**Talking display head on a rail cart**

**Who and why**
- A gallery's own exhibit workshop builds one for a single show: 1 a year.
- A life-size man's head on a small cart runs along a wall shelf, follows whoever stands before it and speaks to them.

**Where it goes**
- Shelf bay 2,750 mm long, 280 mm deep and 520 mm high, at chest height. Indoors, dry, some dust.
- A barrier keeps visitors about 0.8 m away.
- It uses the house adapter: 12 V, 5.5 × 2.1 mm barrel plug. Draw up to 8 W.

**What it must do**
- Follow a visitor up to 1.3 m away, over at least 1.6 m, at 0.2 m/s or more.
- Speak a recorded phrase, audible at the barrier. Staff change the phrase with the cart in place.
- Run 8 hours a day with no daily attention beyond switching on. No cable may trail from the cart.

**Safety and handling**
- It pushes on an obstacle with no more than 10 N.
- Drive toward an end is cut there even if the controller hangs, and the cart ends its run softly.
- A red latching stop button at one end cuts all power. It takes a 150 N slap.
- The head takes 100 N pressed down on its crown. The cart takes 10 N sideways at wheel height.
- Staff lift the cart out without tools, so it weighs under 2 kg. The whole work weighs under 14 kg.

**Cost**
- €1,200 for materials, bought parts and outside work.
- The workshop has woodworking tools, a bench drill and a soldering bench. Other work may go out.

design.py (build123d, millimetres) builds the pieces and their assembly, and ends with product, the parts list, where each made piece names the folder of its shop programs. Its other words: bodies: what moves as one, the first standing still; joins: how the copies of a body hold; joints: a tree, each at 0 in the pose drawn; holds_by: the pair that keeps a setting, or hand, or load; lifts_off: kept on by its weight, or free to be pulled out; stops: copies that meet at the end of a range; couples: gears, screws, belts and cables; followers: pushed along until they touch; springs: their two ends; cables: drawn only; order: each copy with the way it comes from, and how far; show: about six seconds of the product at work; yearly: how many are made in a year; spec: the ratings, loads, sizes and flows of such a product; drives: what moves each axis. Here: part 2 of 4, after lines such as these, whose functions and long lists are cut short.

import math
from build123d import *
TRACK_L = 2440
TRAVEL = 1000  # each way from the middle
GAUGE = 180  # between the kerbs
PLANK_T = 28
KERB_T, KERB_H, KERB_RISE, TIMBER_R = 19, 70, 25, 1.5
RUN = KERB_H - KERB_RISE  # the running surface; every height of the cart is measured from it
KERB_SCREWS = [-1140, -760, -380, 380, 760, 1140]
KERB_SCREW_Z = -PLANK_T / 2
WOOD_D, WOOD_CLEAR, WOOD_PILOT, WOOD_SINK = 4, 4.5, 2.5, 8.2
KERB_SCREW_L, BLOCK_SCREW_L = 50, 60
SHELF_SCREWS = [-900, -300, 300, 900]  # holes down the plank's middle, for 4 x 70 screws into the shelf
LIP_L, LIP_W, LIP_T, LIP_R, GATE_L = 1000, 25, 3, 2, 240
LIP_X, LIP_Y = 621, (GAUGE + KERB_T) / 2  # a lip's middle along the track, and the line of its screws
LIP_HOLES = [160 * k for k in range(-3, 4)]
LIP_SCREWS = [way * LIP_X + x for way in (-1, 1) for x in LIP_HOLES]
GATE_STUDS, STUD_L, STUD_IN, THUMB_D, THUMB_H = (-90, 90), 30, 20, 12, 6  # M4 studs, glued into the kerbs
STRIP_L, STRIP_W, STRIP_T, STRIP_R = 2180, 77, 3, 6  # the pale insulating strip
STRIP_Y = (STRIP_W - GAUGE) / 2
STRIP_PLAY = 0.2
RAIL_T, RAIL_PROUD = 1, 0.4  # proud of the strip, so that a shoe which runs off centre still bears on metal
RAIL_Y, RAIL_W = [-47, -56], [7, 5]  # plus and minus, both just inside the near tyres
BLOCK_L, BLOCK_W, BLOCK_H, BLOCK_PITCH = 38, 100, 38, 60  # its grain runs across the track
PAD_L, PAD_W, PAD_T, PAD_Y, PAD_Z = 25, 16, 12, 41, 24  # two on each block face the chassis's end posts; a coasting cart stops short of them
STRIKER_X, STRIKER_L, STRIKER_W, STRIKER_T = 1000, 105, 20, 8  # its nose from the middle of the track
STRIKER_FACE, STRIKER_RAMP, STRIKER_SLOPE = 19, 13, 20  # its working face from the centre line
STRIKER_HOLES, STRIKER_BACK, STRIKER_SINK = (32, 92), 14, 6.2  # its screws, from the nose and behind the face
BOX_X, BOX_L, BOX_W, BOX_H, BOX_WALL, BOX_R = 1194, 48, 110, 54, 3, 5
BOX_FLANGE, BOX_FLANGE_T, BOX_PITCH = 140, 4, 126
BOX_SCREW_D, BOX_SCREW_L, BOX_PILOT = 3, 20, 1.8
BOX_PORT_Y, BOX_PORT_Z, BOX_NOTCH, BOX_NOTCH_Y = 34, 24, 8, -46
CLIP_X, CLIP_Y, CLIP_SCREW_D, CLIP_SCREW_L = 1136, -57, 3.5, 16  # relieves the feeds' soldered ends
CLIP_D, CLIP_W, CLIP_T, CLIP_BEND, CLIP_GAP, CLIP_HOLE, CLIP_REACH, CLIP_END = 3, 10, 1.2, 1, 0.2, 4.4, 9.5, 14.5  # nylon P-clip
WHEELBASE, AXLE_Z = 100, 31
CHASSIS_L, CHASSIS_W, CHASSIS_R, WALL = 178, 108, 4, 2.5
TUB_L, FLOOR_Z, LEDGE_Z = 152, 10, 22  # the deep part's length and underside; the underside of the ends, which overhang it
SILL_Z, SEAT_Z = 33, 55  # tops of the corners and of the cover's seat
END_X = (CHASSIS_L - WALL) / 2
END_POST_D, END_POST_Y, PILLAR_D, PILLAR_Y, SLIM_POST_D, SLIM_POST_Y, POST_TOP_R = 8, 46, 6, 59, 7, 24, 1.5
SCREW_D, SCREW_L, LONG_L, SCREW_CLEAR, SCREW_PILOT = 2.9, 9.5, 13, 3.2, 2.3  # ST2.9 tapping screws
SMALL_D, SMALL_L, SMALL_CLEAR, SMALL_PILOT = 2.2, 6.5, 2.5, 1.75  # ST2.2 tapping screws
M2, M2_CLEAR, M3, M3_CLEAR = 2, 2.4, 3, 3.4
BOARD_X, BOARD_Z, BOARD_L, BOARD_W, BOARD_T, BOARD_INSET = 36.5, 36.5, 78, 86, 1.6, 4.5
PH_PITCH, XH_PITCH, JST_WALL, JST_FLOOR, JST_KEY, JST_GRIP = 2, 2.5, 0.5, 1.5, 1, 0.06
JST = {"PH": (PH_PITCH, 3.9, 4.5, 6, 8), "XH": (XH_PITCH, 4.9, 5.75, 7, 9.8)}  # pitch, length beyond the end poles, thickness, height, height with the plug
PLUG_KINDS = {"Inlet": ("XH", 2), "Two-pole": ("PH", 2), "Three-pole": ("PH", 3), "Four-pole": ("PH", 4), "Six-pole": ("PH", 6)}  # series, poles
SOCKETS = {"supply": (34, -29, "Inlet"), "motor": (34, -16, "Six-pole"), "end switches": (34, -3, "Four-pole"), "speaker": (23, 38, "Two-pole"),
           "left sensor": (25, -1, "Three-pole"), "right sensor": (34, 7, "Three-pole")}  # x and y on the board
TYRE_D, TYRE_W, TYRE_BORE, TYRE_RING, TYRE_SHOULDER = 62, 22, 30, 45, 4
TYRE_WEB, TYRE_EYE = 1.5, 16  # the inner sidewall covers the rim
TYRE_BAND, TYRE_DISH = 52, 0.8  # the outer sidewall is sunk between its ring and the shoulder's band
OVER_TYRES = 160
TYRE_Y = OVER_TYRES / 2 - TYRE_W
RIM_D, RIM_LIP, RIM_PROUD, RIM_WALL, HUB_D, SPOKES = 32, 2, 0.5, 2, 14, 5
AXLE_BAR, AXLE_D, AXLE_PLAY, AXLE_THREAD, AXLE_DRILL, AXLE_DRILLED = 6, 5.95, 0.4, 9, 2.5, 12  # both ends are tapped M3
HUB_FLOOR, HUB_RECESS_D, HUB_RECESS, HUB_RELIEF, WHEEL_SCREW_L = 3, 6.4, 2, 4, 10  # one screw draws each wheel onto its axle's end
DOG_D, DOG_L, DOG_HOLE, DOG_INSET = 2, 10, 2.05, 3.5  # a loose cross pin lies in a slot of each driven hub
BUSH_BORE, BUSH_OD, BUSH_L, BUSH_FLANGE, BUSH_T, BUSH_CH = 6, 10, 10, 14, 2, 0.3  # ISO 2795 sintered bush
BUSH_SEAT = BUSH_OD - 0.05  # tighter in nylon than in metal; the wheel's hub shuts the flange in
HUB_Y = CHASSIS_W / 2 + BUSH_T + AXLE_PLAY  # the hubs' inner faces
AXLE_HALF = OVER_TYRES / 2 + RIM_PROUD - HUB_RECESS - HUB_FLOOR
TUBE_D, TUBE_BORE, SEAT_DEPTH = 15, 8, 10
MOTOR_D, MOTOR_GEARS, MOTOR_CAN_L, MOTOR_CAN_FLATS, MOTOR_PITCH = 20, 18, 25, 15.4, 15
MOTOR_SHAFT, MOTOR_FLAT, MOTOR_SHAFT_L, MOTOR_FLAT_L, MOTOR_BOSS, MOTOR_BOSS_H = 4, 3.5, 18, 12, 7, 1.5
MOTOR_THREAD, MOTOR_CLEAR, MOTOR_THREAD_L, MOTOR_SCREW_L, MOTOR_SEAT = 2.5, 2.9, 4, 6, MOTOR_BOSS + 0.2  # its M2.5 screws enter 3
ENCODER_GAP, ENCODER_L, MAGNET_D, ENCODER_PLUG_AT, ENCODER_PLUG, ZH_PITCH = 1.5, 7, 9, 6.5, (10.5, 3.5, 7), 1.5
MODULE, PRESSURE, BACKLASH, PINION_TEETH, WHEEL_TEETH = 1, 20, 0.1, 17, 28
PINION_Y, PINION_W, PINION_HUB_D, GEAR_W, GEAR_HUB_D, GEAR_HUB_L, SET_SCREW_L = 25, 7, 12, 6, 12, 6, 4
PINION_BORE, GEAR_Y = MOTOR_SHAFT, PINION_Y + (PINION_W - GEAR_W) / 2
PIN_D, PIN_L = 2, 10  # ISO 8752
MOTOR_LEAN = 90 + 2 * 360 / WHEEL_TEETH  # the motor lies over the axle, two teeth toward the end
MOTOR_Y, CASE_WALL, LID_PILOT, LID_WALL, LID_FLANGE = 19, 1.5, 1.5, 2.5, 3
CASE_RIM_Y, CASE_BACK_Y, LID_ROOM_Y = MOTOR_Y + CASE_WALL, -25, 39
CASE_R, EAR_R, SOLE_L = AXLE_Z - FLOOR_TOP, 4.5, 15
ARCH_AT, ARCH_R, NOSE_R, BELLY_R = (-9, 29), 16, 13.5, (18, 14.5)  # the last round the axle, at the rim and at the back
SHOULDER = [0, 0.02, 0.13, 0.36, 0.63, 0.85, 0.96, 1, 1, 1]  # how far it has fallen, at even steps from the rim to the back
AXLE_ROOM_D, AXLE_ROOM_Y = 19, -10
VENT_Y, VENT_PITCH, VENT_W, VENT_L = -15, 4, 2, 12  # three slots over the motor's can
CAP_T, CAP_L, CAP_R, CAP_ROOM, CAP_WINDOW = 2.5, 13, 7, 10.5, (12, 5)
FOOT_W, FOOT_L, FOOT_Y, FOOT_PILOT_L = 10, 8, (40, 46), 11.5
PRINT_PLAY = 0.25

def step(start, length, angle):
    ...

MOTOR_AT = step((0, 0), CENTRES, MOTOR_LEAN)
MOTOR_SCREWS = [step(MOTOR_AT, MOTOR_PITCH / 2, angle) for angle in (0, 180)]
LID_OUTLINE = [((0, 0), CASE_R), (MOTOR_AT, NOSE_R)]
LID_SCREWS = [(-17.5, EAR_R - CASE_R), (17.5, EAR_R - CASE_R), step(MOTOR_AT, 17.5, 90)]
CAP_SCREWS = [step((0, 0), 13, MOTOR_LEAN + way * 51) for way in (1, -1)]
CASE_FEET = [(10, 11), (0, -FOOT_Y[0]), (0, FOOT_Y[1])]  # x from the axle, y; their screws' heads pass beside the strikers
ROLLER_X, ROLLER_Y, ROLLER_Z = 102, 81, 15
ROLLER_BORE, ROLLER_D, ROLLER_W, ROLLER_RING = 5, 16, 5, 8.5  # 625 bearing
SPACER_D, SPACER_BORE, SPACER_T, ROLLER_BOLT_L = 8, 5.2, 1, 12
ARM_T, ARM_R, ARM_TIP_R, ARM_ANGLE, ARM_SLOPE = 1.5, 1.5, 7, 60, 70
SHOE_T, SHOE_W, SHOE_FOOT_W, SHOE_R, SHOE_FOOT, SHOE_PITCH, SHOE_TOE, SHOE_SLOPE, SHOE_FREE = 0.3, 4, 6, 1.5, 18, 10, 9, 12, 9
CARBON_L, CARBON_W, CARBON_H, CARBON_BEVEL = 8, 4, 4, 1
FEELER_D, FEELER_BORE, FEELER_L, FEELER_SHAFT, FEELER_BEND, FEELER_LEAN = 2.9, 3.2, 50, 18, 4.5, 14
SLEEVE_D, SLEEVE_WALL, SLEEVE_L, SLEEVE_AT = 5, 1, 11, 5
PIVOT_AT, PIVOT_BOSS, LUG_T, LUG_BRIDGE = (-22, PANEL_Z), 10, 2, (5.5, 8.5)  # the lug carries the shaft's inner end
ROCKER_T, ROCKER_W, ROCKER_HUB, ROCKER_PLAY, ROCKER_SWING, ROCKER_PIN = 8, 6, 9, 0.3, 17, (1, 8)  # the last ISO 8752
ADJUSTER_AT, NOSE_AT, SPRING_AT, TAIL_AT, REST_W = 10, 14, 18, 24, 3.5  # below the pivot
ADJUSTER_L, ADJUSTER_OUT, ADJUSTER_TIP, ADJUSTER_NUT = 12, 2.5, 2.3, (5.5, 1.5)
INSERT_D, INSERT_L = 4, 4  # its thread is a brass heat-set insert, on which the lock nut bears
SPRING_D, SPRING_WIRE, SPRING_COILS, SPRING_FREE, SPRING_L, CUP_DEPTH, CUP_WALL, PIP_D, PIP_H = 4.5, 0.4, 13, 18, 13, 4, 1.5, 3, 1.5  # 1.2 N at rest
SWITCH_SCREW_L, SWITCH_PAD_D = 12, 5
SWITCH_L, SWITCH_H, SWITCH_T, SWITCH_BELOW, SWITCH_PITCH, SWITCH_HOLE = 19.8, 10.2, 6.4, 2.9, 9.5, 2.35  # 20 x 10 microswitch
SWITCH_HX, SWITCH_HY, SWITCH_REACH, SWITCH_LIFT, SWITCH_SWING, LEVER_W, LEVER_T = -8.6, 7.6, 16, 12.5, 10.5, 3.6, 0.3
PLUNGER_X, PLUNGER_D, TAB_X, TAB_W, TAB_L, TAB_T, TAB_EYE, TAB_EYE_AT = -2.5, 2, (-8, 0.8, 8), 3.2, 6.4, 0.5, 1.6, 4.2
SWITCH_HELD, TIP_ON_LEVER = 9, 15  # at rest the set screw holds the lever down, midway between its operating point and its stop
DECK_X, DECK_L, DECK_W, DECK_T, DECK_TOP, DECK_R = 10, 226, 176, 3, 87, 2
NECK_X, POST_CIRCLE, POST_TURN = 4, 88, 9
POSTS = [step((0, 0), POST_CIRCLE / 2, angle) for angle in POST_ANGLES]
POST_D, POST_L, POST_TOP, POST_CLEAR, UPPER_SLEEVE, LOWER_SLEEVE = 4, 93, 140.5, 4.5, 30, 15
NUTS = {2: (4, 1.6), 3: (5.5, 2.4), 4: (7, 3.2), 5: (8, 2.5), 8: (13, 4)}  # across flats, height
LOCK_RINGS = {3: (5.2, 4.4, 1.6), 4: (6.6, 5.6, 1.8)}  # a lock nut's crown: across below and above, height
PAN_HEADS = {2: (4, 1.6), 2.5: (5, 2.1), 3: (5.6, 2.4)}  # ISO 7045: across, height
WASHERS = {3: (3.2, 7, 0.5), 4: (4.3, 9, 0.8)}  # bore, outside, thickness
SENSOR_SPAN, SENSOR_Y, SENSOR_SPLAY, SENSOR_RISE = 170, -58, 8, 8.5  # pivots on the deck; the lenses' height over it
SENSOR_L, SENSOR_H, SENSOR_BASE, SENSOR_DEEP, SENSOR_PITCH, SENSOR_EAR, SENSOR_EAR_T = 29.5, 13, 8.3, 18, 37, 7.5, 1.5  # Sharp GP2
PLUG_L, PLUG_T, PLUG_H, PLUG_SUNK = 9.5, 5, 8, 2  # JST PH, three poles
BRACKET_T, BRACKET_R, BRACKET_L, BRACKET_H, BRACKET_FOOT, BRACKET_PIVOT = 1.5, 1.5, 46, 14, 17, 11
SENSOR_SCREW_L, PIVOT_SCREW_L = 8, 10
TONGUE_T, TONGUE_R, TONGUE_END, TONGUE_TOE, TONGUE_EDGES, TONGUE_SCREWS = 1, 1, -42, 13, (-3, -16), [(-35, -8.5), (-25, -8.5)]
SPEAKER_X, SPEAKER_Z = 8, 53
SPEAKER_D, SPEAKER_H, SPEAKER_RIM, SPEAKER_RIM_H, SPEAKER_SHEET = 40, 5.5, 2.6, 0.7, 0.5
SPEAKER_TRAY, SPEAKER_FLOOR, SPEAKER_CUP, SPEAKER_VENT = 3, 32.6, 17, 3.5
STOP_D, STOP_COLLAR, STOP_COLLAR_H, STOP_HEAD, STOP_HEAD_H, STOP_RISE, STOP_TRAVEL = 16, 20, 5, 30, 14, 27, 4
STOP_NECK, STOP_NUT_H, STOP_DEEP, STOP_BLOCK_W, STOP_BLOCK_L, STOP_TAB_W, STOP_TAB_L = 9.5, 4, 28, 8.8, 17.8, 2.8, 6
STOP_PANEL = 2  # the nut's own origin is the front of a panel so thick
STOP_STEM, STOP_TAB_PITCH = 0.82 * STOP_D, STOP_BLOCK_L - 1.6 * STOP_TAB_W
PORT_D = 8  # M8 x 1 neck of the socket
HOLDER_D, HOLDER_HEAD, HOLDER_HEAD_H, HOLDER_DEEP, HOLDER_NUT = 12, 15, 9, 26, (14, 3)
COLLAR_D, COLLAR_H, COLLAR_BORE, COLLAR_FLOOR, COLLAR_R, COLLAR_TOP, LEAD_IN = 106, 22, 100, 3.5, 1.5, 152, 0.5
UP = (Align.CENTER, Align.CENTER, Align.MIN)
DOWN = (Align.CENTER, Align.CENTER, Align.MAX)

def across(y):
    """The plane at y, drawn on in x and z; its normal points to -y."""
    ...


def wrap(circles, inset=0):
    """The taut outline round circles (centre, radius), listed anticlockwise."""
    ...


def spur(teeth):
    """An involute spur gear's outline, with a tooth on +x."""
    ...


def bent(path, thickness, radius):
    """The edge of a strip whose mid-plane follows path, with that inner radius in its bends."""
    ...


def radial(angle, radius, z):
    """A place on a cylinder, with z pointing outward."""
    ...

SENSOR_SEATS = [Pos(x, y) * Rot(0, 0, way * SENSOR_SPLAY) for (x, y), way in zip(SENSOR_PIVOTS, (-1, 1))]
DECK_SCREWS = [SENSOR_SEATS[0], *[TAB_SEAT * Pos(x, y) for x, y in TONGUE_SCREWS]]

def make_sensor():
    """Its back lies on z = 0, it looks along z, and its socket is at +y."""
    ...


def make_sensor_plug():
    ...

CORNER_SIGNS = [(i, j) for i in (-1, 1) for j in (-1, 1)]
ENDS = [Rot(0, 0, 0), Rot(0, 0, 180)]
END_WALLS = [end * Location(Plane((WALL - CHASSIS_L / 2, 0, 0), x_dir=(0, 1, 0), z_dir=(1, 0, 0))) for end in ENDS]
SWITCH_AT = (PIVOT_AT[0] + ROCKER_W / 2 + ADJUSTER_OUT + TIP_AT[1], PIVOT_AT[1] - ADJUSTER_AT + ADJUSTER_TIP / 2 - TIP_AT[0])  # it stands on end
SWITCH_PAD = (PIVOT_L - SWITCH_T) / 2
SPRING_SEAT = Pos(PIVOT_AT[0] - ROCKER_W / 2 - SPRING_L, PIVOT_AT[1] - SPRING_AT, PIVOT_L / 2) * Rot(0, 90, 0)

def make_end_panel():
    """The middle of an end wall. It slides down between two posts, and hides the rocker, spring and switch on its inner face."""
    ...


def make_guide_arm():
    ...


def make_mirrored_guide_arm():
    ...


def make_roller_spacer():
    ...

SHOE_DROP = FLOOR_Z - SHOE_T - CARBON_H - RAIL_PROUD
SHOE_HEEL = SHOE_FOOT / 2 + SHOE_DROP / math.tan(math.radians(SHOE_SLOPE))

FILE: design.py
SHOE_LEG = [(SHOE_FOOT / 2, -SHOE_T / 2), (SHOE_HEEL, -SHOE_T / 2 - SHOE_DROP), (SHOE_HEEL + SHOE_TOE, -SHOE_T / 2 - SHOE_DROP)]
SHOE_PATH = [(-x, z) for x, z in SHOE_LEG[::-1]] + SHOE_LEG
CARBON_X = SHOE_HEEL + SHOE_TOE - CARBON_L / 2


def shoe_plan(length):
    """Narrow legs, and a wider foot for the screws."""
    with BuildSketch(mode=Mode.PRIVATE) as plan:
        Rectangle(SHOE_FOOT - 1, SHOE_FOOT_W)
        chamfer(plan.vertices(), (SHOE_FOOT_W - SHOE_W) / 2)
        Rectangle(length, SHOE_W)
        with GridLocations(SHOE_PITCH, 0, 2, 1):
            Circle(SMALL_CLEAR / 2, mode=Mode.SUBTRACT)
    return plan.sketch


def make_shoe():
    """A sprung current pickup, screwed on by its middle."""
    with BuildPart() as shoe:
        extrude(Plane.XZ * bent(SHOE_PATH, SHOE_T, SHOE_R), SHOE_FOOT_W, both=True)
        extrude(shoe_plan(2 * (SHOE_HEEL + SHOE_TOE)), FLOOR_Z, both=True, mode=Mode.INTERSECT)
    return shoe.part


FEELER_OUT = FEELER_BEND + WALL + ROCKER_PLAY  # from the rocker's face to the leg
FEELER_IN_ROCKER = Pos(0, 0, -FEELER_OUT) * Rot(0, 0, FEELER_LEAN)
ADJUSTER_IN_ROCKER = Pos(-ROCKER_W / 2, -ADJUSTER_AT, ROCKER_T / 2) * Rot(0, -90, 0)  # z points away from the switch
PIN_IN_ROCKER = radial(FEELER_LEAN + 180, 0, ROCKER_T / 2)


def make_feeler_rocker():
    """Origin on the pivot. It hangs down; its set screw holds the switch shut, and its spring pushes on its tail."""
    with BuildPart() as rocker:
        with BuildSketch():
            half = ROCKER_W / 2
            Polygon((-half, 0), (-half, -TAIL_AT), (0, -TAIL_AT), (0, -SPRING_AT), (half, -NOSE_AT), (half, 0), align=None)
            Circle(ROCKER_HUB / 2)
        extrude(amount=ROCKER_T)
        with Locations(ADJUSTER_IN_ROCKER):
            Hole(INSERT_D / 2, ROCKER_W)
        with Locations(Pos(-half, -SPRING_AT, ROCKER_T / 2) * Rot(0, -90, 0)):
            Cone(PIP_D / 2, PIP_D / 3, PIP_H, align=UP)
        Hole(FEELER_BORE / 2)
        with Locations(PIN_IN_ROCKER):
            Hole(ROCKER_PIN[0] / 2, ROCKER_HUB)
    return rocker.part


def make_feeler_spring():
    return ring(SPRING_D - 2 * SPRING_WIRE, SPRING_D, SPRING_L)


def make_feeler():
    """Its shaft runs along z from the origin, and its leg hangs along -y."""
    with BuildPart() as feeler:
        with BuildLine(Plane.YZ) as path:
            FilletPolyline((0, FEELER_SHAFT), (0, 0), (-FEELER_L, 0), radius=FEELER_BEND)
        with BuildSketch(Plane.XY.offset(FEELER_SHAFT)):
            Circle(FEELER_D / 2)
        sweep(path=path.line)
        with Locations(radial(0, 0, FEELER_OUT + ROCKER_T / 2)):
            Hole(ROCKER_PIN[0] / 2, FEELER_D)
    return feeler.part


def make_feeler_sleeve():
    with BuildPart() as sleeve:
        Cylinder(SLEEVE_D / 2, SLEEVE_L, align=UP)
        Hole(SLEEVE_D / 2 - SLEEVE_WALL)
    return sleeve.part


# ================================================================ drive
def tube_mouth(way):
    return Pos(0, way * CHASSIS_W / 2, 0) * Rot(-90 * way, 0, 0)


def axle_tube(start, way):
    """The tube that leads the axle from y = start out to its bush, with its foot."""
    length, foot = CHASSIS_W / 2 - way * start, way * FOOT_Y[way > 0]
    with BuildPart(mode=Mode.PRIVATE) as tube:
        with Locations((0, foot, 0)):
            Box(FOOT_W, FOOT_L, CASE_R, align=DOWN)
        with Locations(tube_mouth(way)):
            Cylinder(TUBE_D / 2, length, align=DOWN)
        with Locations((0, foot, -CASE_R)):
            Hole(SCREW_PILOT / 2, FOOT_PILOT_L)
    return tube.part


def lid_flange():
    """The lid's face on the case, with an ear for each screw."""
    with BuildSketch(mode=Mode.PRIVATE) as flange:
        add(wrap(LID_OUTLINE))
        for ear in LID_SCREWS:
            centre, radius = min(LID_OUTLINE, key=lambda circle: math.dist(circle[0], ear))
            add(wrap([(centre, radius - LID_WALL), (ear, EAR_R)]))
    return flange.sketch


def case_section(fallen):
    """The housing's outline where its shoulder has fallen by that share."""
    x, z, crown, belly = (a + (b - a) * fallen for a, b in zip((*ARCH_AT, ARCH_R, BELLY_R[0]), (*MOTOR_AT, NOSE_R, BELLY_R[1])))
    return wrap([((0, 0), belly), ((x, z), crown)])


def make_gear_case():
    """Origin on the driven axle. The motor goes in from -y, and the gears lie open on the +y face until the lid covers them."""
    stride = (CASE_RIM_Y - CASE_BACK_Y) / (len(SHOULDER) - 1)
    with BuildPart() as case:
        loft([across(CASE_RIM_Y - k * stride) * case_section(fallen) for k, fallen in enumerate(SHOULDER)])
        extrude(across(CASE_RIM_Y) * wrap([(ear, EAR_R) for ear in LID_SCREWS[:2]]), SOLE_L)
        extrude(across(CASE_RIM_Y + LID_PILOT) * wrap(LID_OUTLINE, LID_WALL + PRINT_PLAY), LID_PILOT)
        chamfer(case.faces().sort_by(Axis.Y)[-1].edges(), LEAD_IN)
        add(axle_tube(CASE_BACK_Y, -1))
        with Locations(tube_mouth(-1)):
            CounterSinkHole(BUSH_SEAT / 2, BUSH_OD / 2 + LEAD_IN, SEAT_DEPTH, counter_sink_angle=90)
        with Locations(across(CASE_BACK_Y)):
            Hole(TUBE_BORE / 2, CHASSIS_W)
            with Locations(MOTOR_AT):
                CounterSinkHole(MOTOR_D / 2 + PRINT_PLAY, MOTOR_D / 2 + PRINT_PLAY + LEAD_IN, MOTOR_Y - CASE_BACK_Y, counter_sink_angle=90)
            with Locations(*CAP_SCREWS):
                Hole(SCREW_PILOT / 2, SCREW_L)
        with Locations(across(AXLE_ROOM_Y)):
            Cylinder(AXLE_ROOM_D / 2, CHASSIS_W, align=DOWN, mode=Mode.SUBTRACT)
        with Locations((MOTOR_AT[0], VENT_Y, MOTOR_AT[1])):
            with GridLocations(VENT_PITCH, 0, 3, 1):
                Box(VENT_W, VENT_L, 2 * NOSE_R, align=UP, mode=Mode.SUBTRACT)
        with Locations(across(MOTOR_Y)):
            with Locations(MOTOR_AT):
                Hole(MOTOR_SEAT / 2, CASE_WALL + LID_PILOT)
            with Locations(*MOTOR_SCREWS):
                Hole(MOTOR_CLEAR / 2, CASE_WALL + LID_PILOT)
        with Locations(across(CASE_RIM_Y)):
            with Locations(*LID_SCREWS):
                Hole(SCREW_PILOT / 2, FOOT_PILOT_L)
        with Locations((*CASE_FEET[0], -CASE_R)):
            Hole(SCREW_PILOT / 2, FOOT_PILOT_L)
    return case.part


def make_gear_lid():
    with BuildPart() as lid:
        extrude(across(LID_ROOM_Y + LID_WALL) * wrap(LID_OUTLINE), LID_ROOM_Y + LID_WALL - CASE_RIM_Y)
        fillet(lid.faces().sort_by(Axis.Y)[-1].edges(), LID_WALL / 2)
        extrude(across(CASE_RIM_Y + LID_FLANGE) * lid_flange(), LID_FLANGE)
        add(axle_tube(LID_ROOM_Y, 1))
        with Locations(tube_mouth(1)):
            CounterSinkHole(BUSH_SEAT / 2, BUSH_OD / 2 + LEAD_IN, SEAT_DEPTH, counter_sink_angle=90)
        extrude(across(LID_ROOM_Y) * wrap(LID_OUTLINE, LID_WALL), LID_ROOM_Y - CASE_RIM_Y, mode=Mode.SUBTRACT)
        with Locations(across(CASE_RIM_Y)):
            Hole(TUBE_BORE / 2, CHASSIS_W)
            with Locations(*LID_SCREWS):
                Hole(SCREW_CLEAR / 2, LID_FLANGE)
    return lid.part


def make_motor_cap():
    """The housing's rounded nose, over the motor's encoder; the leads leave by its window."""
    nose = across(CASE_BACK_Y).location * Pos(*MOTOR_AT)
    with BuildPart() as cap:
        with Locations(nose):
            Cylinder(NOSE_R, CAP_L, align=UP)
        fillet(cap.faces().sort_by(Axis.Y)[0].edges(), CAP_R)
        with BuildSketch(across(CASE_BACK_Y)):
            add(wrap([*[(ear, EAR_R - 0.5) for ear in CAP_SCREWS], (MOTOR_AT, NOSE_R - CAP_T)]))
            Circle(TUBE_D / 2 + 2 * PRINT_PLAY, mode=Mode.SUBTRACT)
            with Locations(*CAP_SCREWS):
                Circle(SCREW_CLEAR / 2, mode=Mode.SUBTRACT)
        extrude(amount=CAP_T)
        with BuildPart(mode=Mode.SUBTRACT) as room:
            with Locations(nose):
                Cylinder(CAP_ROOM, CAP_L - CAP_T, align=UP)
            fillet(room.faces().sort_by(Axis.Y)[0].edges(), CAP_R / 2)
        with BuildSketch(nose):
            with Locations((0, ENCODER_PLUG_AT - 1)):
                SlotOverall(*CAP_WINDOW)
        extrude(amount=CAP_L, mode=Mode.SUBTRACT)
    return cap.part


def make_motor_pinion():
    with BuildPart() as pinion:
        extrude(spur(PINION_TEETH), PINION_W)
        Cylinder(PINION_HUB_D / 2, PINION_W + GEAR_HUB_L, align=UP)
        with Locations((0, 0, PINION_W + GEAR_HUB_L)):
            CounterSinkHole(PINION_BORE / 2, PINION_BORE / 2 + BUSH_CH, counter_sink_angle=90)
        with Locations(radial(0, PINION_HUB_D / 2, PINION_W + GEAR_HUB_L / 2)):
            Hole(M3 / 2, PINION_HUB_D / 2)  # M3, for the set screw on the shaft's flat
    return pinion.part


def make_axle_gear():
    with BuildPart() as gear:
        extrude(spur(WHEEL_TEETH), GEAR_W)
        Cylinder(GEAR_HUB_D / 2, GEAR_W + GEAR_HUB_L, align=UP)
        with Locations((0, 0, GEAR_W + GEAR_HUB_L)):
            CounterSinkHole(AXLE_BAR / 2, AXLE_BAR / 2 + BUSH_CH, counter_sink_angle=90)
        with Locations(radial(0, 0, GEAR_W + GEAR_HUB_L / 2)):
            Hole(PIN_D / 2, GEAR_HUB_D)
    return gear.part


def make_free_axle():
    with BuildPart() as axle:
        Cylinder(AXLE_D / 2, 2 * AXLE_HALF)
        chamfer(axle.edges().filter_by(GeomType.CIRCLE), BUSH_CH)
        with Locations(Pos(0, 0, AXLE_HALF), Rot(180, 0, 0) * Pos(0, 0, AXLE_HALF)):
            CounterBoreHole(AXLE_DRILL / 2, M3 / 2, AXLE_THREAD, AXLE_DRILLED)
    return axle.part


PIN_Y, DOG_Y = GEAR_Y + GEAR_W + GEAR_HUB_L / 2, HUB_Y + DOG_INSET


def make_drive_axle():
    with BuildPart() as axle:
        add(make_free_axle())
        with Locations(radial(0, 0, PIN_Y)):
            Hole(PIN_D / 2, AXLE_D)
        with Locations(radial(0, 0, -DOG_Y), radial(0, 0, DOG_Y)):
            Hole(DOG_HOLE / 2, AXLE_D)
    return axle.part


RIM_FACE, HUB_DEPTH = OVER_TYRES / 2 + RIM_PROUD - HUB_Y, AXLE_HALF - HUB_Y  # from the hub's inner face


def make_wheel():
    back = TYRE_Y + TYRE_WEB - HUB_Y
    with BuildPart() as wheel:
        with Locations((0, 0, back)):
            Cylinder(TYRE_BORE / 2 - 0.05, RIM_FACE - back, align=UP)
        with Locations((0, 0, RIM_FACE)):
            Cylinder(RIM_D / 2, RIM_LIP, align=DOWN)
        fillet(wheel.edges().filter_by(GeomType.CIRCLE).sort_by(Axis.Z)[-1], 1)
        with Locations((0, 0, back)):
            Cylinder(TYRE_BORE / 2 - RIM_WALL, RIM_FACE - back - 2 * RIM_WALL, align=UP, mode=Mode.SUBTRACT)
        Cylinder(HUB_D / 2, RIM_FACE - RIM_WALL, align=UP)
        with BuildSketch(Plane.XY.offset(RIM_FACE)):  # the face is dished between the spokes
            Circle(RIM_D / 2 - RIM_LIP)
            Circle(HUB_RECESS_D / 2 + 1.5, mode=Mode.SUBTRACT)
            with PolarLocations(RIM_D / 4, SPOKES):
                Rectangle(RIM_D / 2, 2.5, mode=Mode.SUBTRACT)
        extrude(amount=-0.8, mode=Mode.SUBTRACT)
        with Locations(Rot(180, 0, 0)):
            CounterSinkHole(AXLE_BAR / 2, AXLE_BAR / 2 + LEAD_IN, HUB_DEPTH, counter_sink_angle=90)
        with Locations((0, 0, HUB_DEPTH)):
            Cylinder(AXLE_BAR / 2 + PRINT_PLAY, HUB_RELIEF, align=DOWN, mode=Mode.SUBTRACT)  # the drill runs out here
        Box(DOG_L + 2 * PRINT_PLAY, DOG_D + PRINT_PLAY, DOG_INSET + DOG_D, align=UP, mode=Mode.SUBTRACT)
        with Locations((0, 0, RIM_FACE)):
            CounterBoreHole(M3_CLEAR / 2, HUB_RECESS_D / 2, HUB_RECESS, HUB_RECESS + HUB_FLOOR)
    return wheel.part


def make_tyre():
    with BuildPart() as tyre:
        Cylinder(TYRE_D / 2, TYRE_W, align=UP)
        fillet(tyre.edges().filter_by(GeomType.CIRCLE), TYRE_SHOULDER)
        with Locations((0, 0, TYRE_W)):
            CounterBoreHole(TYRE_BORE / 2, RIM_D / 2 + 0.05, RIM_LIP - RIM_PROUD, TYRE_W - TYRE_WEB)
            Hole(TYRE_EYE / 2)
        with BuildSketch(Plane.XZ):
            with Locations(((TYRE_RING + TYRE_BAND) / 4, TYRE_W)):
                SlotCenterToCenter((TYRE_BAND - TYRE_RING) / 2 - TYRE_DISH, 2 * TYRE_DISH)
        revolve(axis=Axis.Z, mode=Mode.SUBTRACT)
    return tyre.part


# ================================================================ track
BLOCK_X = TRAVEL + END_X + END_POST_D / 2 + PAD_L + BLOCK_L / 2
BLOCK_SCREWS = [(way * BLOCK_X, k * BLOCK_PITCH / 2) for way in (-1, 1) for k in (-1, 1)]
BOX_SCREWS = [(BOX_X, k * BOX_PITCH / 2) for k in (-1, 1)]
STRIKER_SCREWS = [(way * (STRIKER_X + x), way * (STRIKER_FACE - STRIKER_BACK)) for way in (-1, 1) for x in STRIKER_HOLES]
CLIP_SCREW = (CLIP_X, CLIP_Y - CLIP_REACH)
KERB_PILOT_L, BLOCK_PILOT_L = KERB_SCREW_L - KERB_T + 2, BLOCK_SCREW_L - BLOCK_H + 2


def rebate_outline():
    """The strip's bed, which runs out through the plank's near edge."""
    with BuildSketch(mode=Mode.PRIVATE) as outline:
        with Locations((0, STRIP_Y - STRIP_R)):
            RectangleRounded(STRIP_L + 2 * STRIP_PLAY, STRIP_W + 2 * (STRIP_R + STRIP_PLAY), STRIP_R)
    return outline.sketch


def make_plank():
    with BuildPart() as plank:
        Box(TRACK_L, GAUGE, PLANK_T, align=DOWN)
        extrude(rebate_outline(), -STRIP_T, mode=Mode.SUBTRACT)
        with Locations(*[Pos(x, way * GAUGE / 2, KERB_SCREW_Z) * Rot(-90 * way, 0, 0) for x in KERB_SCREWS for way in (-1, 1)]):
            Hole(WOOD_PILOT / 2, KERB_PILOT_L)
        with Locations(*BLOCK_SCREWS):
            Hole(WOOD_PILOT / 2, BLOCK_PILOT_L)
        with Locations(*BOX_SCREWS, *STRIKER_SCREWS):
            Hole(BOX_PILOT / 2, BOX_SCREW_L)
        with Locations(CLIP_SCREW):
            Hole(WOOD_PILOT / 2, CLIP_SCREW_L)
        with Locations(*[(x, 0) for x in SHELF_SCREWS]):
            CounterSinkHole(WOOD_CLEAR / 2, WOOD_SINK / 2, PLANK_T, counter_sink_angle=90)
    return plank.part


def make_kerb():
    """Its inner face lies on y = 0, its outer face toward -y."""
    with BuildPart() as kerb:
        with BuildSketch(Plane.YZ):
            RectangleRounded(KERB_T, KERB_H, TIMBER_R, align=(Align.MAX, Align.MIN))
        extrude(amount=TRACK_L / 2, both=True)
        with Locations(across(-KERB_T)):
            with Locations(*[(x, RUN + KERB_SCREW_Z) for x in KERB_SCREWS]):
                CounterSinkHole(WOOD_CLEAR / 2, WOOD_SINK / 2, KERB_T, counter_sink_angle=90)
        with Locations(*[(x, -KERB_T / 2, KERB_H) for x in LIP_SCREWS]):
            Hole(BOX_PILOT / 2, BOX_SCREW_L)
        with Locations(*[(x, -KERB_T / 2, KERB_H) for x in GATE_STUDS]):
            Hole(POST_D / 2, STUD_IN)
    return kerb.part


def lip_plan(length):
    """The kerb's middle lies on y = 0, and the lip reaches in over the track toward +y."""
    with BuildSketch(mode=Mode.PRIVATE) as plan:
        with Locations((0, (LIP_W - KERB_T) / 2)):
            RectangleRounded(length, LIP_W, LIP_R)
    return plan.sketch


def make_kerb_lip():
    with BuildPart() as lip:
        extrude(lip_plan(LIP_L), LIP_T)
        with Locations(*[(x, 0, LIP_T) for x in LIP_HOLES]):
            CounterSinkHole(M3_CLEAR / 2, BOX_SCREW_D + 0.1, LIP_T, counter_sink_angle=90)
    return lip.part


def make_gate_lip():
    with BuildPart() as gate:
        extrude(lip_plan(GATE_L), LIP_T)
        with Locations(*[(x, 0, 0) for x in GATE_STUDS]):
            Hole(POST_CLEAR / 2, 2 * LIP_T)
    return gate.part


def make_strip():
    with BuildPart() as strip:
        with BuildSketch():
            RectangleRounded(STRIP_L, STRIP_W, STRIP_R)
        extrude(amount=-STRIP_T)
        for y, width in zip(RAIL_Y, RAIL_W):
            with Locations((0, y - STRIP_Y)):
                Box(STRIP_L, width + STRIP_PLAY, RAIL_T - RAIL_PROUD, align=DOWN, mode=Mode.SUBTRACT)
    return strip.part


def rail(width):
    with BuildPart() as flat:
        Box(STRIP_L, width, RAIL_T, align=DOWN)
    return flat.part


def make_conductor():
    return rail(RAIL_W[0])


def make_return_conductor():
    return rail(RAIL_W[1])


def make_end_block():
    """Its face toward the cart looks to +x."""
    with BuildPart() as block:
        with BuildSketch(Plane.XZ):
            RectangleRounded(BLOCK_L, BLOCK_H, TIMBER_R, align=(Align.CENTER, Align.MIN))
        extrude(amount=BLOCK_W / 2, both=True)
        with Locations((0, 0, BLOCK_H)):
            with GridLocations(0, BLOCK_PITCH, 1, 2):
                CounterSinkHole(WOOD_CLEAR / 2, WOOD_SINK / 2, BLOCK_H, counter_sink_angle=90)
    return block.part


def make_end_pad():
    with BuildPart() as pad:
        with BuildSketch():
            RectangleRounded(PAD_L, PAD_W, 3)
        extrude(amount=PAD_T)
    return pad.part


def striker_plan():
    """The nose lies on x = 0 and the working face on y = 0."""
    ramp_l = STRIKER_RAMP / math.tan(math.radians(STRIKER_SLOPE))
    with BuildSketch(mode=Mode.PRIVATE) as plan:
        Polygon((0, -STRIKER_W), (STRIKER_L, -STRIKER_W), (STRIKER_L, 0), (ramp_l, 0), (0, -STRIKER_RAMP), align=None)
        fillet(plan.vertices(), 1)
    return plan.sketch


def make_striker():
    with BuildPart() as striker:
        extrude(striker_plan(), STRIKER_T)
        with Locations(*[(x, -STRIKER_BACK, STRIKER_T) for x in STRIKER_HOLES]):
            CounterSinkHole(M3_CLEAR / 2, STRIKER_SINK / 2, STRIKER_T, counter_sink_angle=90)
    return striker.part


def make_supply_box():
    with BuildPart() as box:
        with BuildSketch():
            RectangleRounded(BOX_L, BOX_W, BOX_R)
        extrude(amount=BOX_H)
        fillet(box.edges().group_by(Axis.Z)[-1], BOX_WALL)
        with BuildSketch():
            RectangleRounded(BOX_L / 2, BOX_FLANGE, BOX_R)
        extrude(amount=BOX_FLANGE_T)
        with BuildSketch():
            RectangleRounded(BOX_L - 2 * BOX_WALL, BOX_W - 2 * BOX_WALL, BOX_R - BOX_WALL)
        extrude(amount=BOX_H - BOX_WALL, mode=Mode.SUBTRACT)
        with Locations((0, 0, BOX_FLANGE_T)):
            with GridLocations(0, BOX_PITCH, 1, 2):
                CounterSinkHole(M3_CLEAR / 2, BOX_SCREW_D + 0.1, BOX_FLANGE_T, counter_sink_angle=90)
        with Locations((0, 0, BOX_H)):
            Hole((STOP_D + PRINT_PLAY) / 2, BOX_WALL)
        for y, diameter in ((-BOX_PORT_Y, PORT_D), (BOX_PORT_Y, HOLDER_D)):
            with Locations(Pos(BOX_L / 2, y, BOX_PORT_Z) * Rot(0, 90, 0)):
                Hole(diameter / 2 + PRINT_PLAY, BOX_WALL)
        with Locations(Pos(-BOX_L / 2, BOX_NOTCH_Y, 0) * Rot(0, 90, 0)):
            Hole(BOX_NOTCH / 2 + 1, BOX_WALL + 1)  # way out for the rails' feeds
    return box.part


# ================================================================ bought parts
MOTOR_HOLES = [(way * MOTOR_PITCH / 2, 0) for way in (-1, 1)]
ENCODER_Z = -MOTOR_GEARS - MOTOR_CAN_L - ENCODER_GAP


def make_motor():
    """The gearbox's front lies on z = 0, its shaft on z, and its plug toward -y."""
    with BuildPart() as motor:
        Cylinder(MOTOR_D / 2, MOTOR_GEARS, align=DOWN)
        with BuildSketch(Plane.XY.offset(-MOTOR_GEARS)):
            Circle(MOTOR_D / 2)
            Rectangle(MOTOR_D, MOTOR_CAN_FLATS, mode=Mode.INTERSECT)
        extrude(amount=-MOTOR_CAN_L)
        with Locations(*MOTOR_HOLES):
            Hole(MOTOR_THREAD / 2, MOTOR_THREAD_L)
        Cylinder(MOTOR_BOSS / 2, MOTOR_BOSS_H, align=UP)
        Cylinder(MOTOR_BOSS / 2, -ENCODER_Z, align=DOWN)  # rear bearing
        Hole(MOTOR_SHAFT / 2 + 0.03, MOTOR_GEARS / 2)
        with Locations((0, 0, ENCODER_Z)):
            Cylinder(MOTOR_D / 2, BOARD_T, align=DOWN)  # the encoder's board
            Cylinder(MAGNET_D / 2, ENCODER_L - ENCODER_GAP, align=DOWN)
            with Locations((0, -ENCODER_PLUG_AT)):
                Box(*ENCODER_PLUG, align=DOWN)  # JST ZH, six poles
    return motor.part


def make_motor_shaft():
    with BuildPart() as shaft:
        with Locations((0, 0, MOTOR_SHAFT_L)):
            Cylinder(MOTOR_SHAFT / 2, MOTOR_SHAFT_L + MOTOR_GEARS / 2 - 0.1, align=DOWN)
            chamfer(shaft.edges().group_by(Axis.Z)[-1], BUSH_CH)
            with Locations((0, MOTOR_FLAT)):
                Box(MOTOR_SHAFT, MOTOR_SHAFT, MOTOR_FLAT_L, align=DOWN, mode=Mode.SUBTRACT)
    return shaft.part


def make_carbon():
    with BuildPart() as carbon:
        Box(CARBON_L, CARBON_W, CARBON_H, align=UP)
        chamfer(carbon.edges().filter_by(Axis.Y).group_by(Axis.Z)[0], CARBON_BEVEL)
    return carbon.part


def make_bush():
    with BuildPart() as bush:
        with Locations((0, 0, BUSH_T)):
            Cylinder(BUSH_OD / 2, BUSH_L, align=DOWN)
        Cylinder(BUSH_FLANGE / 2, BUSH_T, align=UP)
        Hole(BUSH_BORE / 2)
        rims = bush.edges().filter_by(GeomType.CIRCLE).group_by(Axis.Z)
        chamfer(rims[0] + rims[-1], BUSH_CH)
    return bush.part


def ring(bore, outside, height):
    with BuildPart() as part:
        Cylinder(outside / 2, height, align=UP)
        Hole(bore / 2)
    return part.part

def make_roller():
    with BuildPart() as outer:
        Cylinder(ROLLER_D / 2, ROLLER_W, align=UP)
        chamfer(outer.edges().filter_by(GeomType.CIRCLE), BUSH_CH)
        with Locations((0, 0, 0), (0, 0, ROLLER_W)):
            Hole(ROLLER_D / 2 - 1.5, BUSH_CH)  # the shields lie a little low
        Hole(ROLLER_RING / 2 + 0.05)
    return outer.part


def make_switch():
    top = SWITCH_H - SWITCH_BELOW
    with BuildPart() as case:
        with Locations((0, top - SWITCH_H / 2)):
            Box(SWITCH_L, SWITCH_H, SWITCH_T, align=UP)
        chamfer(case.edges().filter_by(Axis.Z), 0.4)
        with GridLocations(SWITCH_PITCH, 0, 2, 1):
            Hole(SWITCH_HOLE / 2)
        with Locations((PLUNGER_X, top - 1.4, SWITCH_T / 2)):
            Box(PLUNGER_D + 0.9, 2.8, PLUNGER_D + 0.1, mode=Mode.SUBTRACT)  # the plunger's guide
        with Locations((SWITCH_HX, SWITCH_HY, SWITCH_T / 2)):
            Cylinder(0.65, LEVER_W + 0.2, mode=Mode.SUBTRACT)  # groove for the lever's hinge
        with BuildSketch(Plane.XY.offset(SWITCH_T - 1.2)):
            with Locations((0, top - SWITCH_H / 2)):
                Rectangle(SWITCH_L, SWITCH_H)
                Rectangle(SWITCH_L - 0.4, SWITCH_H - 0.4, mode=Mode.SUBTRACT)
        extrude(amount=0.15, mode=Mode.SUBTRACT)  # joint of case and cover
    return case.part


def make_switch_terminals():
    with BuildPart() as tabs:
        with Locations(*[(x, -SWITCH_BELOW - TAB_L / 2, SWITCH_T / 2) for x in TAB_X]):
            Box(TAB_T, TAB_L, TAB_W)
        with Locations(*[Location((x, -SWITCH_BELOW - TAB_EYE_AT, SWITCH_T / 2), (0, 90, 0)) for x in TAB_X]):
            Cylinder(TAB_EYE / 2, 2, mode=Mode.SUBTRACT)
    return tabs.part


LEVER_ROOT = Location((SWITCH_HX, SWITCH_HY, SWITCH_T / 2), (0, 0, SWITCH_LIFT))


def make_switch_lever():
    under = (PLUNGER_X - SWITCH_HX) * math.tan(math.radians(SWITCH_LIFT)) + SWITCH_HY - 0.1
    foot = SWITCH_H - SWITCH_BELOW - 1
    with BuildPart() as lever:
        with Locations(LEVER_ROOT):
            Cylinder(0.6, LEVER_W)  # rolled end, the hinge
            Box(SWITCH_REACH, LEVER_T, LEVER_W, align=(Align.MIN, Align.CENTER, Align.CENTER))
        with Locations(Location((PLUNGER_X, (under + foot) / 2, SWITCH_T / 2), (90, 0, 0))):
            Cylinder(PLUNGER_D / 2, under - foot)
    return lever.part


SPEAKER_PADS_Y = -(SPEAKER_CUP + SPEAKER_FLOOR) / 4


def make_speaker_basket():
    """The front of the gasket on its rim lies on z = 0, and the sound goes to +z."""
    inner, floor, rim, back = SPEAKER_D / 2 - SPEAKER_RIM - 0.8, SPEAKER_FLOOR / 2, -SPEAKER_RIM_H, -SPEAKER_TRAY - SPEAKER_SHEET
    with BuildPart() as basket:
        with BuildSketch(Plane.XZ):
            with BuildLine():
                Polyline((0, -SPEAKER_TRAY), (floor, -SPEAKER_TRAY), (inner, rim), (SPEAKER_D / 2, rim), (SPEAKER_D / 2, rim - SPEAKER_SHEET),
                         (inner + SPEAKER_SHEET, rim - SPEAKER_SHEET), (floor + 0.4, back), (0, back), close=True)
            make_face()
        revolve(axis=Axis.Z)
        with PolarLocations(-SPEAKER_PADS_Y, 6):
            Cylinder(SPEAKER_VENT / 2, SPEAKER_D, mode=Mode.SUBTRACT)
        with Locations((0, 0, -SPEAKER_H)):
            Cylinder(SPEAKER_CUP / 2, SPEAKER_H - SPEAKER_TRAY, align=UP)  # the magnet in its cup
        fillet(basket.edges().group_by(Axis.Z)[0], 0.5)
    return basket.part


def make_speaker_cone():
    edge, rim, dome = SPEAKER_D / 2 - SPEAKER_RIM, -SPEAKER_RIM_H, SPEAKER_CUP * 0.36
    roll, low = 0.07 * SPEAKER_D, -SPEAKER_TRAY + 0.6
    with BuildPart() as cone:
        with BuildSketch(Plane.XZ):  # rim, roll, cone and dome
            with BuildLine():
                for up in (0, 0.25):
                    Line((edge - 0.02, rim + up), (edge - 0.8, rim + up))
                    ThreePointArc((edge - 0.8, rim + up), (edge - 0.8 - roll / 2, rim + up + 0.1 * roll), (edge - 0.8 - roll, rim + up))
                    Line((edge - 0.8 - roll, rim + up), (dome, low + up))
                    ThreePointArc((dome, low + up), (dome / 2, low + up + 0.19 * dome), (0, low + up + 0.25 * dome))
                Line((edge - 0.02, rim), (edge - 0.02, rim + 0.25))
                Line((0, low + 0.25 * dome), (0, low + 0.25 * dome + 0.25))
            make_face()
        revolve(axis=Axis.Z)
    return cone.part


def make_speaker_gasket():
    with BuildPart() as gasket:
        Cylinder(SPEAKER_D / 2, SPEAKER_RIM_H, align=DOWN)
        Hole(SPEAKER_D / 2 - SPEAKER_RIM)
    return gasket.part


def make_speaker_terminals():
    wide, back = (SPEAKER_FLOOR - SPEAKER_CUP) / 2 - 0.6, -SPEAKER_TRAY - SPEAKER_SHEET
    with BuildPart() as terminals:
        with Locations((0, SPEAKER_PADS_Y, back)):
            Box(SPEAKER_CUP * 0.38, wide, 0.6, align=DOWN)
        with Locations(*[(side * SPEAKER_CUP * 0.1, SPEAKER_PADS_Y, back - 0.6) for side in (-1, 1)]):
            Cylinder(SPEAKER_CUP * 0.08, 0.2, align=DOWN)  # solder
    return terminals.part


def spring_pin(d, length):
    wall = 0.2 * d
    with BuildPart() as pin:
        Cylinder(d / 2, length, align=DOWN)
        chamfer(pin.edges().filter_by(GeomType.CIRCLE), wall / 2)
        Hole(d / 2 - wall)
        with Locations((0, -d / 2, 0)):
            Box(0.12 * d, d, length, align=DOWN, mode=Mode.SUBTRACT)
    return pin.part


def make_wheel_pin():
    with BuildPart() as pin:
        Cylinder(DOG_D / 2, DOG_L, align=UP)
        chamfer(pin.edges().filter_by(GeomType.CIRCLE), 0.1 * DOG_D)
    return pin.part


def socket_sizes(kind):
    """Length, thickness, height, and height with the plug."""
    series, poles = PLUG_KINDS[kind]
    pitch, ends, *others = JST[series]
    return ends + pitch * (poles - 1), *others


def board_socket(kind):
    """Its poles lie along y, and the slot for the plug's key faces +x."""
    length, thickness, height, _ = socket_sizes(kind)
    with BuildPart() as socket:
        Box(thickness, length, height, align=UP)
        with Locations((0, 0, JST_FLOOR)):
            Box(thickness - 2 * JST_WALL, length - 2 * JST_WALL, height, align=UP, mode=Mode.SUBTRACT)
        with Locations((thickness / 2, 0, JST_FLOOR)):
            Box(thickness, JST_KEY + PRINT_PLAY, height, align=UP, mode=Mode.SUBTRACT)
    return socket.part


def board_plug(kind):
    length, thickness, _, mated = socket_sizes(kind)
    with BuildPart() as plug:
        with Locations((0, 0, mated)):
            Box(thickness - 2 * JST_WALL + JST_GRIP, length - 2 * JST_WALL, mated - JST_FLOOR, align=DOWN)
            Box(thickness, length, 1, align=DOWN)  # finger ledge
        with Locations((thickness / 4, 0, mated)):
            Box(thickness / 2, JST_KEY, mated - JST_FLOOR, align=DOWN)
    return plug.part


def make_stop_body():
    with BuildPart() as body:
        Cylinder(STOP_COLLAR / 2, STOP_COLLAR_H, align=UP)
        fillet(body.edges().group_by(Axis.Z)[-1], 1.2)
        Cylinder(STOP_D / 2, STOP_NECK, align=DOWN)
        with Locations((0, 0, STOP_COLLAR_H)):
            Hole(STOP_STEM / 2 + 0.15, STOP_TRAVEL + 1)
    return body.part


def make_stop_head():
    with BuildPart() as head:
        with Locations((0, 0, STOP_RISE)):
            Cylinder(STOP_HEAD / 2, STOP_HEAD_H, align=DOWN)
        fillet(head.edges().group_by(Axis.Z)[-1], STOP_HEAD_H / 2)
        fillet(head.edges().group_by(Axis.Z)[0], 1.5)
        with Locations((0, 0, STOP_COLLAR_H - 0.8)):
            Cylinder(STOP_STEM / 2, STOP_RISE - STOP_COLLAR_H - 2, align=UP)
    return head.part


def make_stop_nut():
    with BuildPart() as nut:
        with Locations((0, 0, -STOP_PANEL)):
            Cylinder(STOP_COLLAR / 2, STOP_NUT_H, align=DOWN)
            with PolarLocations(STOP_COLLAR / 2, 12):
                Hole(0.05 * STOP_COLLAR)
        Hole(STOP_D / 2)
    return nut.part


def make_stop_contacts():
    with BuildPart() as contacts:
        with Locations((0, 0, -STOP_NECK)):
            Box(STOP_COLLAR, STOP_COLLAR, 6, align=DOWN)  # coupling on the body's end
            fillet(contacts.edges().filter_by(Axis.Z), 2)
            with GridLocations(STOP_BLOCK_W, 0, 2, 1):
                Box(STOP_BLOCK_W - 0.3, STOP_BLOCK_L, STOP_DEEP - STOP_NECK, align=DOWN)
        with Locations((0, 0, -STOP_DEEP)):
            with GridLocations(STOP_BLOCK_W, STOP_TAB_PITCH, 2, 2):
                Box(STOP_TAB_W, TAB_T, STOP_TAB_L, align=DOWN)
    return contacts.part


def make_socket():
    with BuildPart() as socket:
        Cylinder(PORT_D / 2 + 1, 2, align=UP)
        Cylinder(PORT_D / 2, 8, align=DOWN)
        Cylinder(3.25, 13, align=DOWN)
        with Locations((0, 0, 2)):
            Hole(5.7 / 2, 9.5)  # takes a 5.5 x 2.1 barrel plug
            Cylinder(1, 10, align=DOWN)
    return socket.part


def make_fuse_holder():
    with BuildPart() as holder:
        Cylinder(HOLDER_HEAD / 2, HOLDER_HEAD_H, align=UP)
        fillet(holder.edges().group_by(Axis.Z)[-1], 1)
        with Locations((0, 0, HOLDER_HEAD_H)):
            Box(HOLDER_D, 1.2, 3, mode=Mode.SUBTRACT)  # slot in the cap
        Cylinder(HOLDER_D / 2, HOLDER_HEAD_H, align=DOWN)
        Cylinder(HOLDER_D / 2 - 1, HOLDER_DEEP - TAB_L, align=DOWN)
        with GridLocations(0, 6, 1, 2):
            Box(TAB_W, TAB_T, HOLDER_DEEP, align=DOWN)
    return holder.part


def hexagon_nut(thread, flats, height):
    with BuildPart() as nut:
        Cylinder(flats / math.sqrt(3) + 0.05, height, align=UP)
        chamfer(nut.edges().filter_by(GeomType.CIRCLE), 0.08 * flats)
        with BuildSketch():
            RegularPolygon(flats / 2, 6, major_radius=False)
        extrude(amount=height, mode=Mode.INTERSECT)
        Hole(thread / 2)
    return nut.part


def lock_nut(thread):
    below, above, height = LOCK_RINGS[thread]
    with BuildPart() as nut:
        add(hexagon_nut(thread, *NUTS[thread]))
        with Locations((0, 0, NUTS[thread][1])):
            Cone(below / 2, above / 2, height, align=UP)
        Hole(thread / 2)
    return nut.part


CLIP_AXIS, CLIP_TOP = CLIP_D / 2 + CLIP_T, 2 * CLIP_T + CLIP_GAP


def make_feed_clip():
    """The cable runs along y, and the screw stands at +x."""
    loop, knee, leg = (CLIP_D + CLIP_T) / 2, CLIP_BEND + CLIP_T / 2, CLIP_TOP - CLIP_T / 2
    fall = math.degrees(math.asin((CLIP_AXIS - leg - knee) / (loop + knee)))
    knee_at = step((0, CLIP_AXIS), loop + knee, -fall)
    with BuildPart() as clip:
        with BuildLine(Plane.XZ) as band:
            Line((CLIP_END, CLIP_T / 2), (0, CLIP_T / 2))
            CenterArc((0, CLIP_AXIS), loop, -90, -270 - fall)
            CenterArc(knee_at, knee, 180 - fall, 90 + fall)
            Line((knee_at[0], leg), (CLIP_END, leg))
        with BuildSketch(Plane((CLIP_END, 0, CLIP_T / 2), x_dir=(0, 1, 0), z_dir=(-1, 0, 0))):
            Rectangle(CLIP_W, CLIP_T)
        sweep(path=band.line)
        with Locations((CLIP_REACH, 0)):
            Hole(CLIP_HOLE / 2)
        fillet(clip.edges().filter_by(Axis.Z).group_by(Axis.X)[-1], 0.4 * CLIP_W)
    return clip.part


def screw(d, length, head, point, taper, socket=0):
    """head: its half outline from the shank up to the axis; point: the radius at the tip; socket: across flats, 0 for a cross recess."""
    top = head[-1][1]
    with BuildPart() as part:
        with BuildSketch(Plane.XZ):
            Polygon((0, -length), (point, -length), (d / 2, taper - length), *head, align=None)
        revolve(axis=Axis.Z)
        with BuildSketch(Plane.XY.offset(top)):
            if socket:
                RegularPolygon(socket / 2, 6, major_radius=False)
            else:
                Rectangle(d, d / 4)
                Rectangle(d / 4, d)
        extrude(amount=-0.4 * d, mode=Mode.SUBTRACT)
    return part.part


def pan_head(d, width, height):
    return [(d / 2, 0), (width / 2, 0), (width / 2, 0.5 * height), (0.43 * width, 0.8 * height), (0.3 * width, height), (0, height)]


def tapping_screw(d, length):
    return screw(d, length, pan_head(d, 1.9 * d, 0.83 * d), 0.1 * d, 0.8 * d)


def wood_screw(d, length):
    return screw(d, length, [(d / 2, -d / 2), (d, 0), (0, 0)], 0.04 * d, 1.2 * d)


def pan_screw(d, length):
    return screw(d, length, pan_head(d, *PAN_HEADS[d]), 0.38 * d, 0.12 * d)


def button_screw(d, length, socket):
    head = [(0.5, 0), (0.95, 0), (0.95, 0.08), (0.84, 0.26), (0.64, 0.44), (0.38, 0.55), (0, 0.55)]
    return screw(d, length, [(r * d, z * d) for r, z in head], 0.38 * d, 0.12 * d, socket)


def make_insert():
    with BuildPart() as insert:
        Cylinder(INSERT_D / 2, INSERT_L, align=DOWN)
        Hole(M3 / 2)
    return insert.part


def set_screw(length):
    with BuildPart() as grub:
        add(rod(M3, length))
        with BuildSketch():
            RegularPolygon(M3 / 4, 6, major_radius=False)
        extrude(amount=-0.4 * length, mode=Mode.SUBTRACT)
    return grub.part


def rod(d, length):
    with BuildPart() as part:
        Cylinder(d / 2, length, align=DOWN)
        chamfer(part.edges().filter_by(GeomType.CIRCLE), 0.12 * d)
    return part.part


# ================================================================ places
CART = Pos(0, 0, RUN)
FLIP = Rot(180, 0, 0)
DRIVE = CART * Pos(-WHEELBASE / 2, 0, AXLE_Z)
FREE = CART * Pos(WHEELBASE / 2, 0, AXLE_Z)
NECK = CART * Pos(NECK_X, 0, COLLAR_TOP)
ON_BOARD = {name: CART * Pos(BOARD_X + x, y, BOARD_Z + BOARD_T) for name, (x, y, _) in SOCKETS.items()}
SPEAKER = CART * Pos(SPEAKER_X, 0, SPEAKER_Z) * Rot(0, 0, 180)
BOX = CART * Pos(BOX_X, 0, 0)
STOP = BOX * Pos(0, 0, BOX_H)
SOCKET, HOLDER = [BOX * Pos(BOX_L / 2, way * BOX_PORT_Y, BOX_PORT_Z) * Rot(0, 90, 0) for way in (-1, 1)]
BLOCK_FACES = [CART * end * Pos(BLOCK_L / 2 - BLOCK_X, 0, 0) for end in ENDS]
CLIP = CART * Pos(CLIP_X, CLIP_Y, 0) * Rot(0, 0, -90)
ARMS = [CART * Pos(i * ROLLER_X, j * ROLLER_Y, 0) * Rot(0, 0, 90 + i * 90 + i * j * ARM_ANGLE) for i, j in CORNER_SIGNS]
PANELS = [CART * wall for wall in END_WALLS]
PIVOTS = [panel * Pos(*PIVOT_AT) for panel in PANELS]
ROCKERS = [pivot * Pos(0, 0, ROCKER_PLAY) for pivot in PIVOTS]
FEELERS = [rocker * FEELER_IN_ROCKER for rocker in ROCKERS]
ADJUSTERS = [rocker * ADJUSTER_IN_ROCKER for rocker in ROCKERS]
ROCKER_PINS = [rocker * PIN_IN_ROCKER for rocker in ROCKERS]
SPRINGS = [panel * SPRING_SEAT for panel in PANELS]
SWITCHES = [panel * Pos(*SWITCH_AT, SWITCH_PAD) * Rot(0, 0, 90) for panel in PANELS]
LEVERS = [place * Pos(SWITCH_HX, SWITCH_HY) * Rot(0, 0, -SWITCH_HELD) * Pos(-SWITCH_HX, -SWITCH_HY) for place in SWITCHES]
ON_DECK = CART * Pos(0, 0, DECK_TOP)
DECK_BOLTS = [(ON_DECK * place, sheet) for place, sheet in zip(DECK_SCREWS, (BRACKET_T, TONGUE_T, TONGUE_T))]  # with the thickness that each clamps
SENSORS = [ON_DECK * seat * Pos(0, -BRACKET_PIVOT, SENSOR_RISE) * Rot(90, 0, 0) for seat in SENSOR_SEATS]
PLUGS = [place * Pos(0, SENSOR_H / 2 - PLUG_SUNK, SENSOR_BASE / 2) * Rot(-90, 0, 0) for place in SENSORS]
EARS = [(place * Pos(way * SENSOR_PITCH / 2, 0, 0), sheet) for place, sheet in zip(SENSORS, (BRACKET_T, TONGUE_T)) for way in (-1, 1)]
SENSOR_NUT_SEATS = [ear * Pos(0, 0, -sheet) for ear, sheet in EARS] + [place * Pos(0, 0, -DECK_T - WASHERS[M3][2]) for place, _ in DECK_BOLTS]
POST_FEET = [CART * Pos(NECK_X + x, y, 0) for x, y in POSTS]
# the faces that the posts' lock nuts bear on (under the cover, under the deck, in the collar), and those of the plain nuts on the deck
LOCK_SEATS = [foot * Pos(0, 0, z) * way for z, way in ((SEAT_Z, FLIP), (DECK_TOP - DECK_T, FLIP), (COLLAR_TOP - COLLAR_H + COLLAR_FLOOR, Pos()))
              for foot in POST_FEET]
DECK_SEATS = [foot * Pos(0, 0, DECK_TOP) for foot in POST_FEET]


def shaft(at, y, turn=0):
    """A place on a shaft of the gear case: z runs to +y, and x points turn degrees up from +x."""
    return DRIVE * Pos(at[0], y, at[1]) * Rot(-90, 0, 0) * Rot(0, 0, -turn)


def outward(axle, y):
    return [axle * Pos(0, way * y, 0) * Rot(-90 * way, 0, 0) for way in (-1, 1)]


MOTOR = shaft(MOTOR_AT, MOTOR_Y)
PINION = shaft(MOTOR_AT, PINION_Y, MOTOR_LEAN)  # one of its teeth, and the set screw, point away from the axle; a gap faces it
ROTOR = shaft(MOTOR_AT, MOTOR_Y, MOTOR_LEAN + 90)  # the flat faces the set screw
GEAR = shaft((0, 0), 0, 90)  # a tooth faces the pinion, and the cross pins stand upright
WHEELS = [place * Rot(0, 0, 90) for axle in (DRIVE, FREE) for place in outward(axle, HUB_Y)]


def spot(place, x=0, y=0, z=0):
    return [round(v, 3) for v in (place * Pos(x, y, z)).position]


if __name__ == "__main__":
    kerb, end_block, end_pad, striker = make_kerb(), make_end_block(), make_end_pad(), make_striker()
    kerb_lip, gate_lip, gate_stud, thumb_nut = make_kerb_lip(), make_gate_lip(), rod(POST_D, STUD_L), ring(POST_D, THUMB_D, THUMB_H)
    wheel, tyre, bush, dog, wheel_screw = make_wheel(), make_tyre(), make_bush(), make_wheel_pin(), button_screw(M3, WHEEL_SCREW_L, 2)
    guide_arm, mirrored_guide_arm = make_guide_arm(), make_mirrored_guide_arm()
    roller, roller_ring, roller_spacer = make_roller(), ring(ROLLER_BORE, ROLLER_RING, ROLLER_W), make_roller_spacer()
    shoe, carbon, end_panel = make_shoe(), make_carbon(), make_end_panel()
    feeler, feeler_sleeve, feeler_rocker, feeler_spring = make_feeler(), make_feeler_sleeve(), make_feeler_rocker(), make_feeler_spring()
    insert, adjuster, adjuster_nut, rocker_pin = make_insert(), set_screw(ADJUSTER_L), hexagon_nut(M3, *ADJUSTER_NUT), spring_pin(*ROCKER_PIN)
    switch, switch_lever, switch_terminals = make_switch(), make_switch_lever(), make_switch_terminals()
    three_pole_socket, three_pole_plug = board_socket("Three-pole"), board_plug("Three-pole")
    switch_screw, switch_nut = pan_screw(M2, SWITCH_SCREW_L), hexagon_nut(M2, *NUTS[M2])
    sensor, sensor_plug = make_sensor(), make_sensor_plug()
    sensor_screw, pivot_screw, motor_screw = pan_screw(M3, SENSOR_SCREW_L), pan_screw(M3, PIVOT_SCREW_L), pan_screw(MOTOR_THREAD, MOTOR_SCREW_L)
    post, post_nut, post_lock_nut, post_washer = rod(POST_D, POST_L), hexagon_nut(POST_D, *NUTS[POST_D]), lock_nut(POST_D), ring(*WASHERS[POST_D])
    upper_sleeve, lower_sleeve = [hexagon_nut(POST_D, NUTS[POST_D][0], length) for length in (UPPER_SLEEVE, LOWER_SLEEVE)]
    sensor_nut, pivot_washer = lock_nut(M3), ring(*WASHERS[M3])
    roller_bolt, roller_nut = button_screw(ROLLER_BORE, ROLLER_BOLT_L, 3), hexagon_nut(ROLLER_BORE, *NUTS[ROLLER_BORE])
    tapping, long_tapping = [tapping_screw(SCREW_D, length) for length in (SCREW_L, LONG_L)]
    shoe_screw, small_tapping = [tapping_screw(SMALL_D, length) for length in (SMALL_L, SCREW_L)]
    kerb_screw, block_screw, box_screw = wood_screw(WOOD_D, KERB_SCREW_L), wood_screw(WOOD_D, BLOCK_SCREW_L), wood_screw(BOX_SCREW_D, BOX_SCREW_L)
    assembly = Compound(children=[
        CART * make_plank(),  # Plank-1
        *[end * Pos(0, -GAUGE / 2, 0) * kerb for end in ENDS],  # Kerb
        *[CART * end * Pos(x, -GAUGE / 2 - KERB_T, KERB_SCREW_Z) * Rot(90, 0, 0) * kerb_screw for end in ENDS for x in KERB_SCREWS],  # Kerb screw
        *[end * Pos(way * LIP_X, -LIP_Y, KERB_H) * kerb_lip for end in ENDS for way in (-1, 1)],  # Kerb lip
        *[end * Pos(x, -LIP_Y, KERB_H + LIP_T) * box_screw for end in ENDS for x in LIP_SCREWS],  # Lip screw
        *[end * Pos(x, -LIP_Y, KERB_H - STUD_IN + STUD_L) * gate_stud for end in ENDS for x in GATE_STUDS],  # Gate stud
        *[end * Pos(0, -LIP_Y, KERB_H) * gate_lip for end in ENDS],  # Gate lip
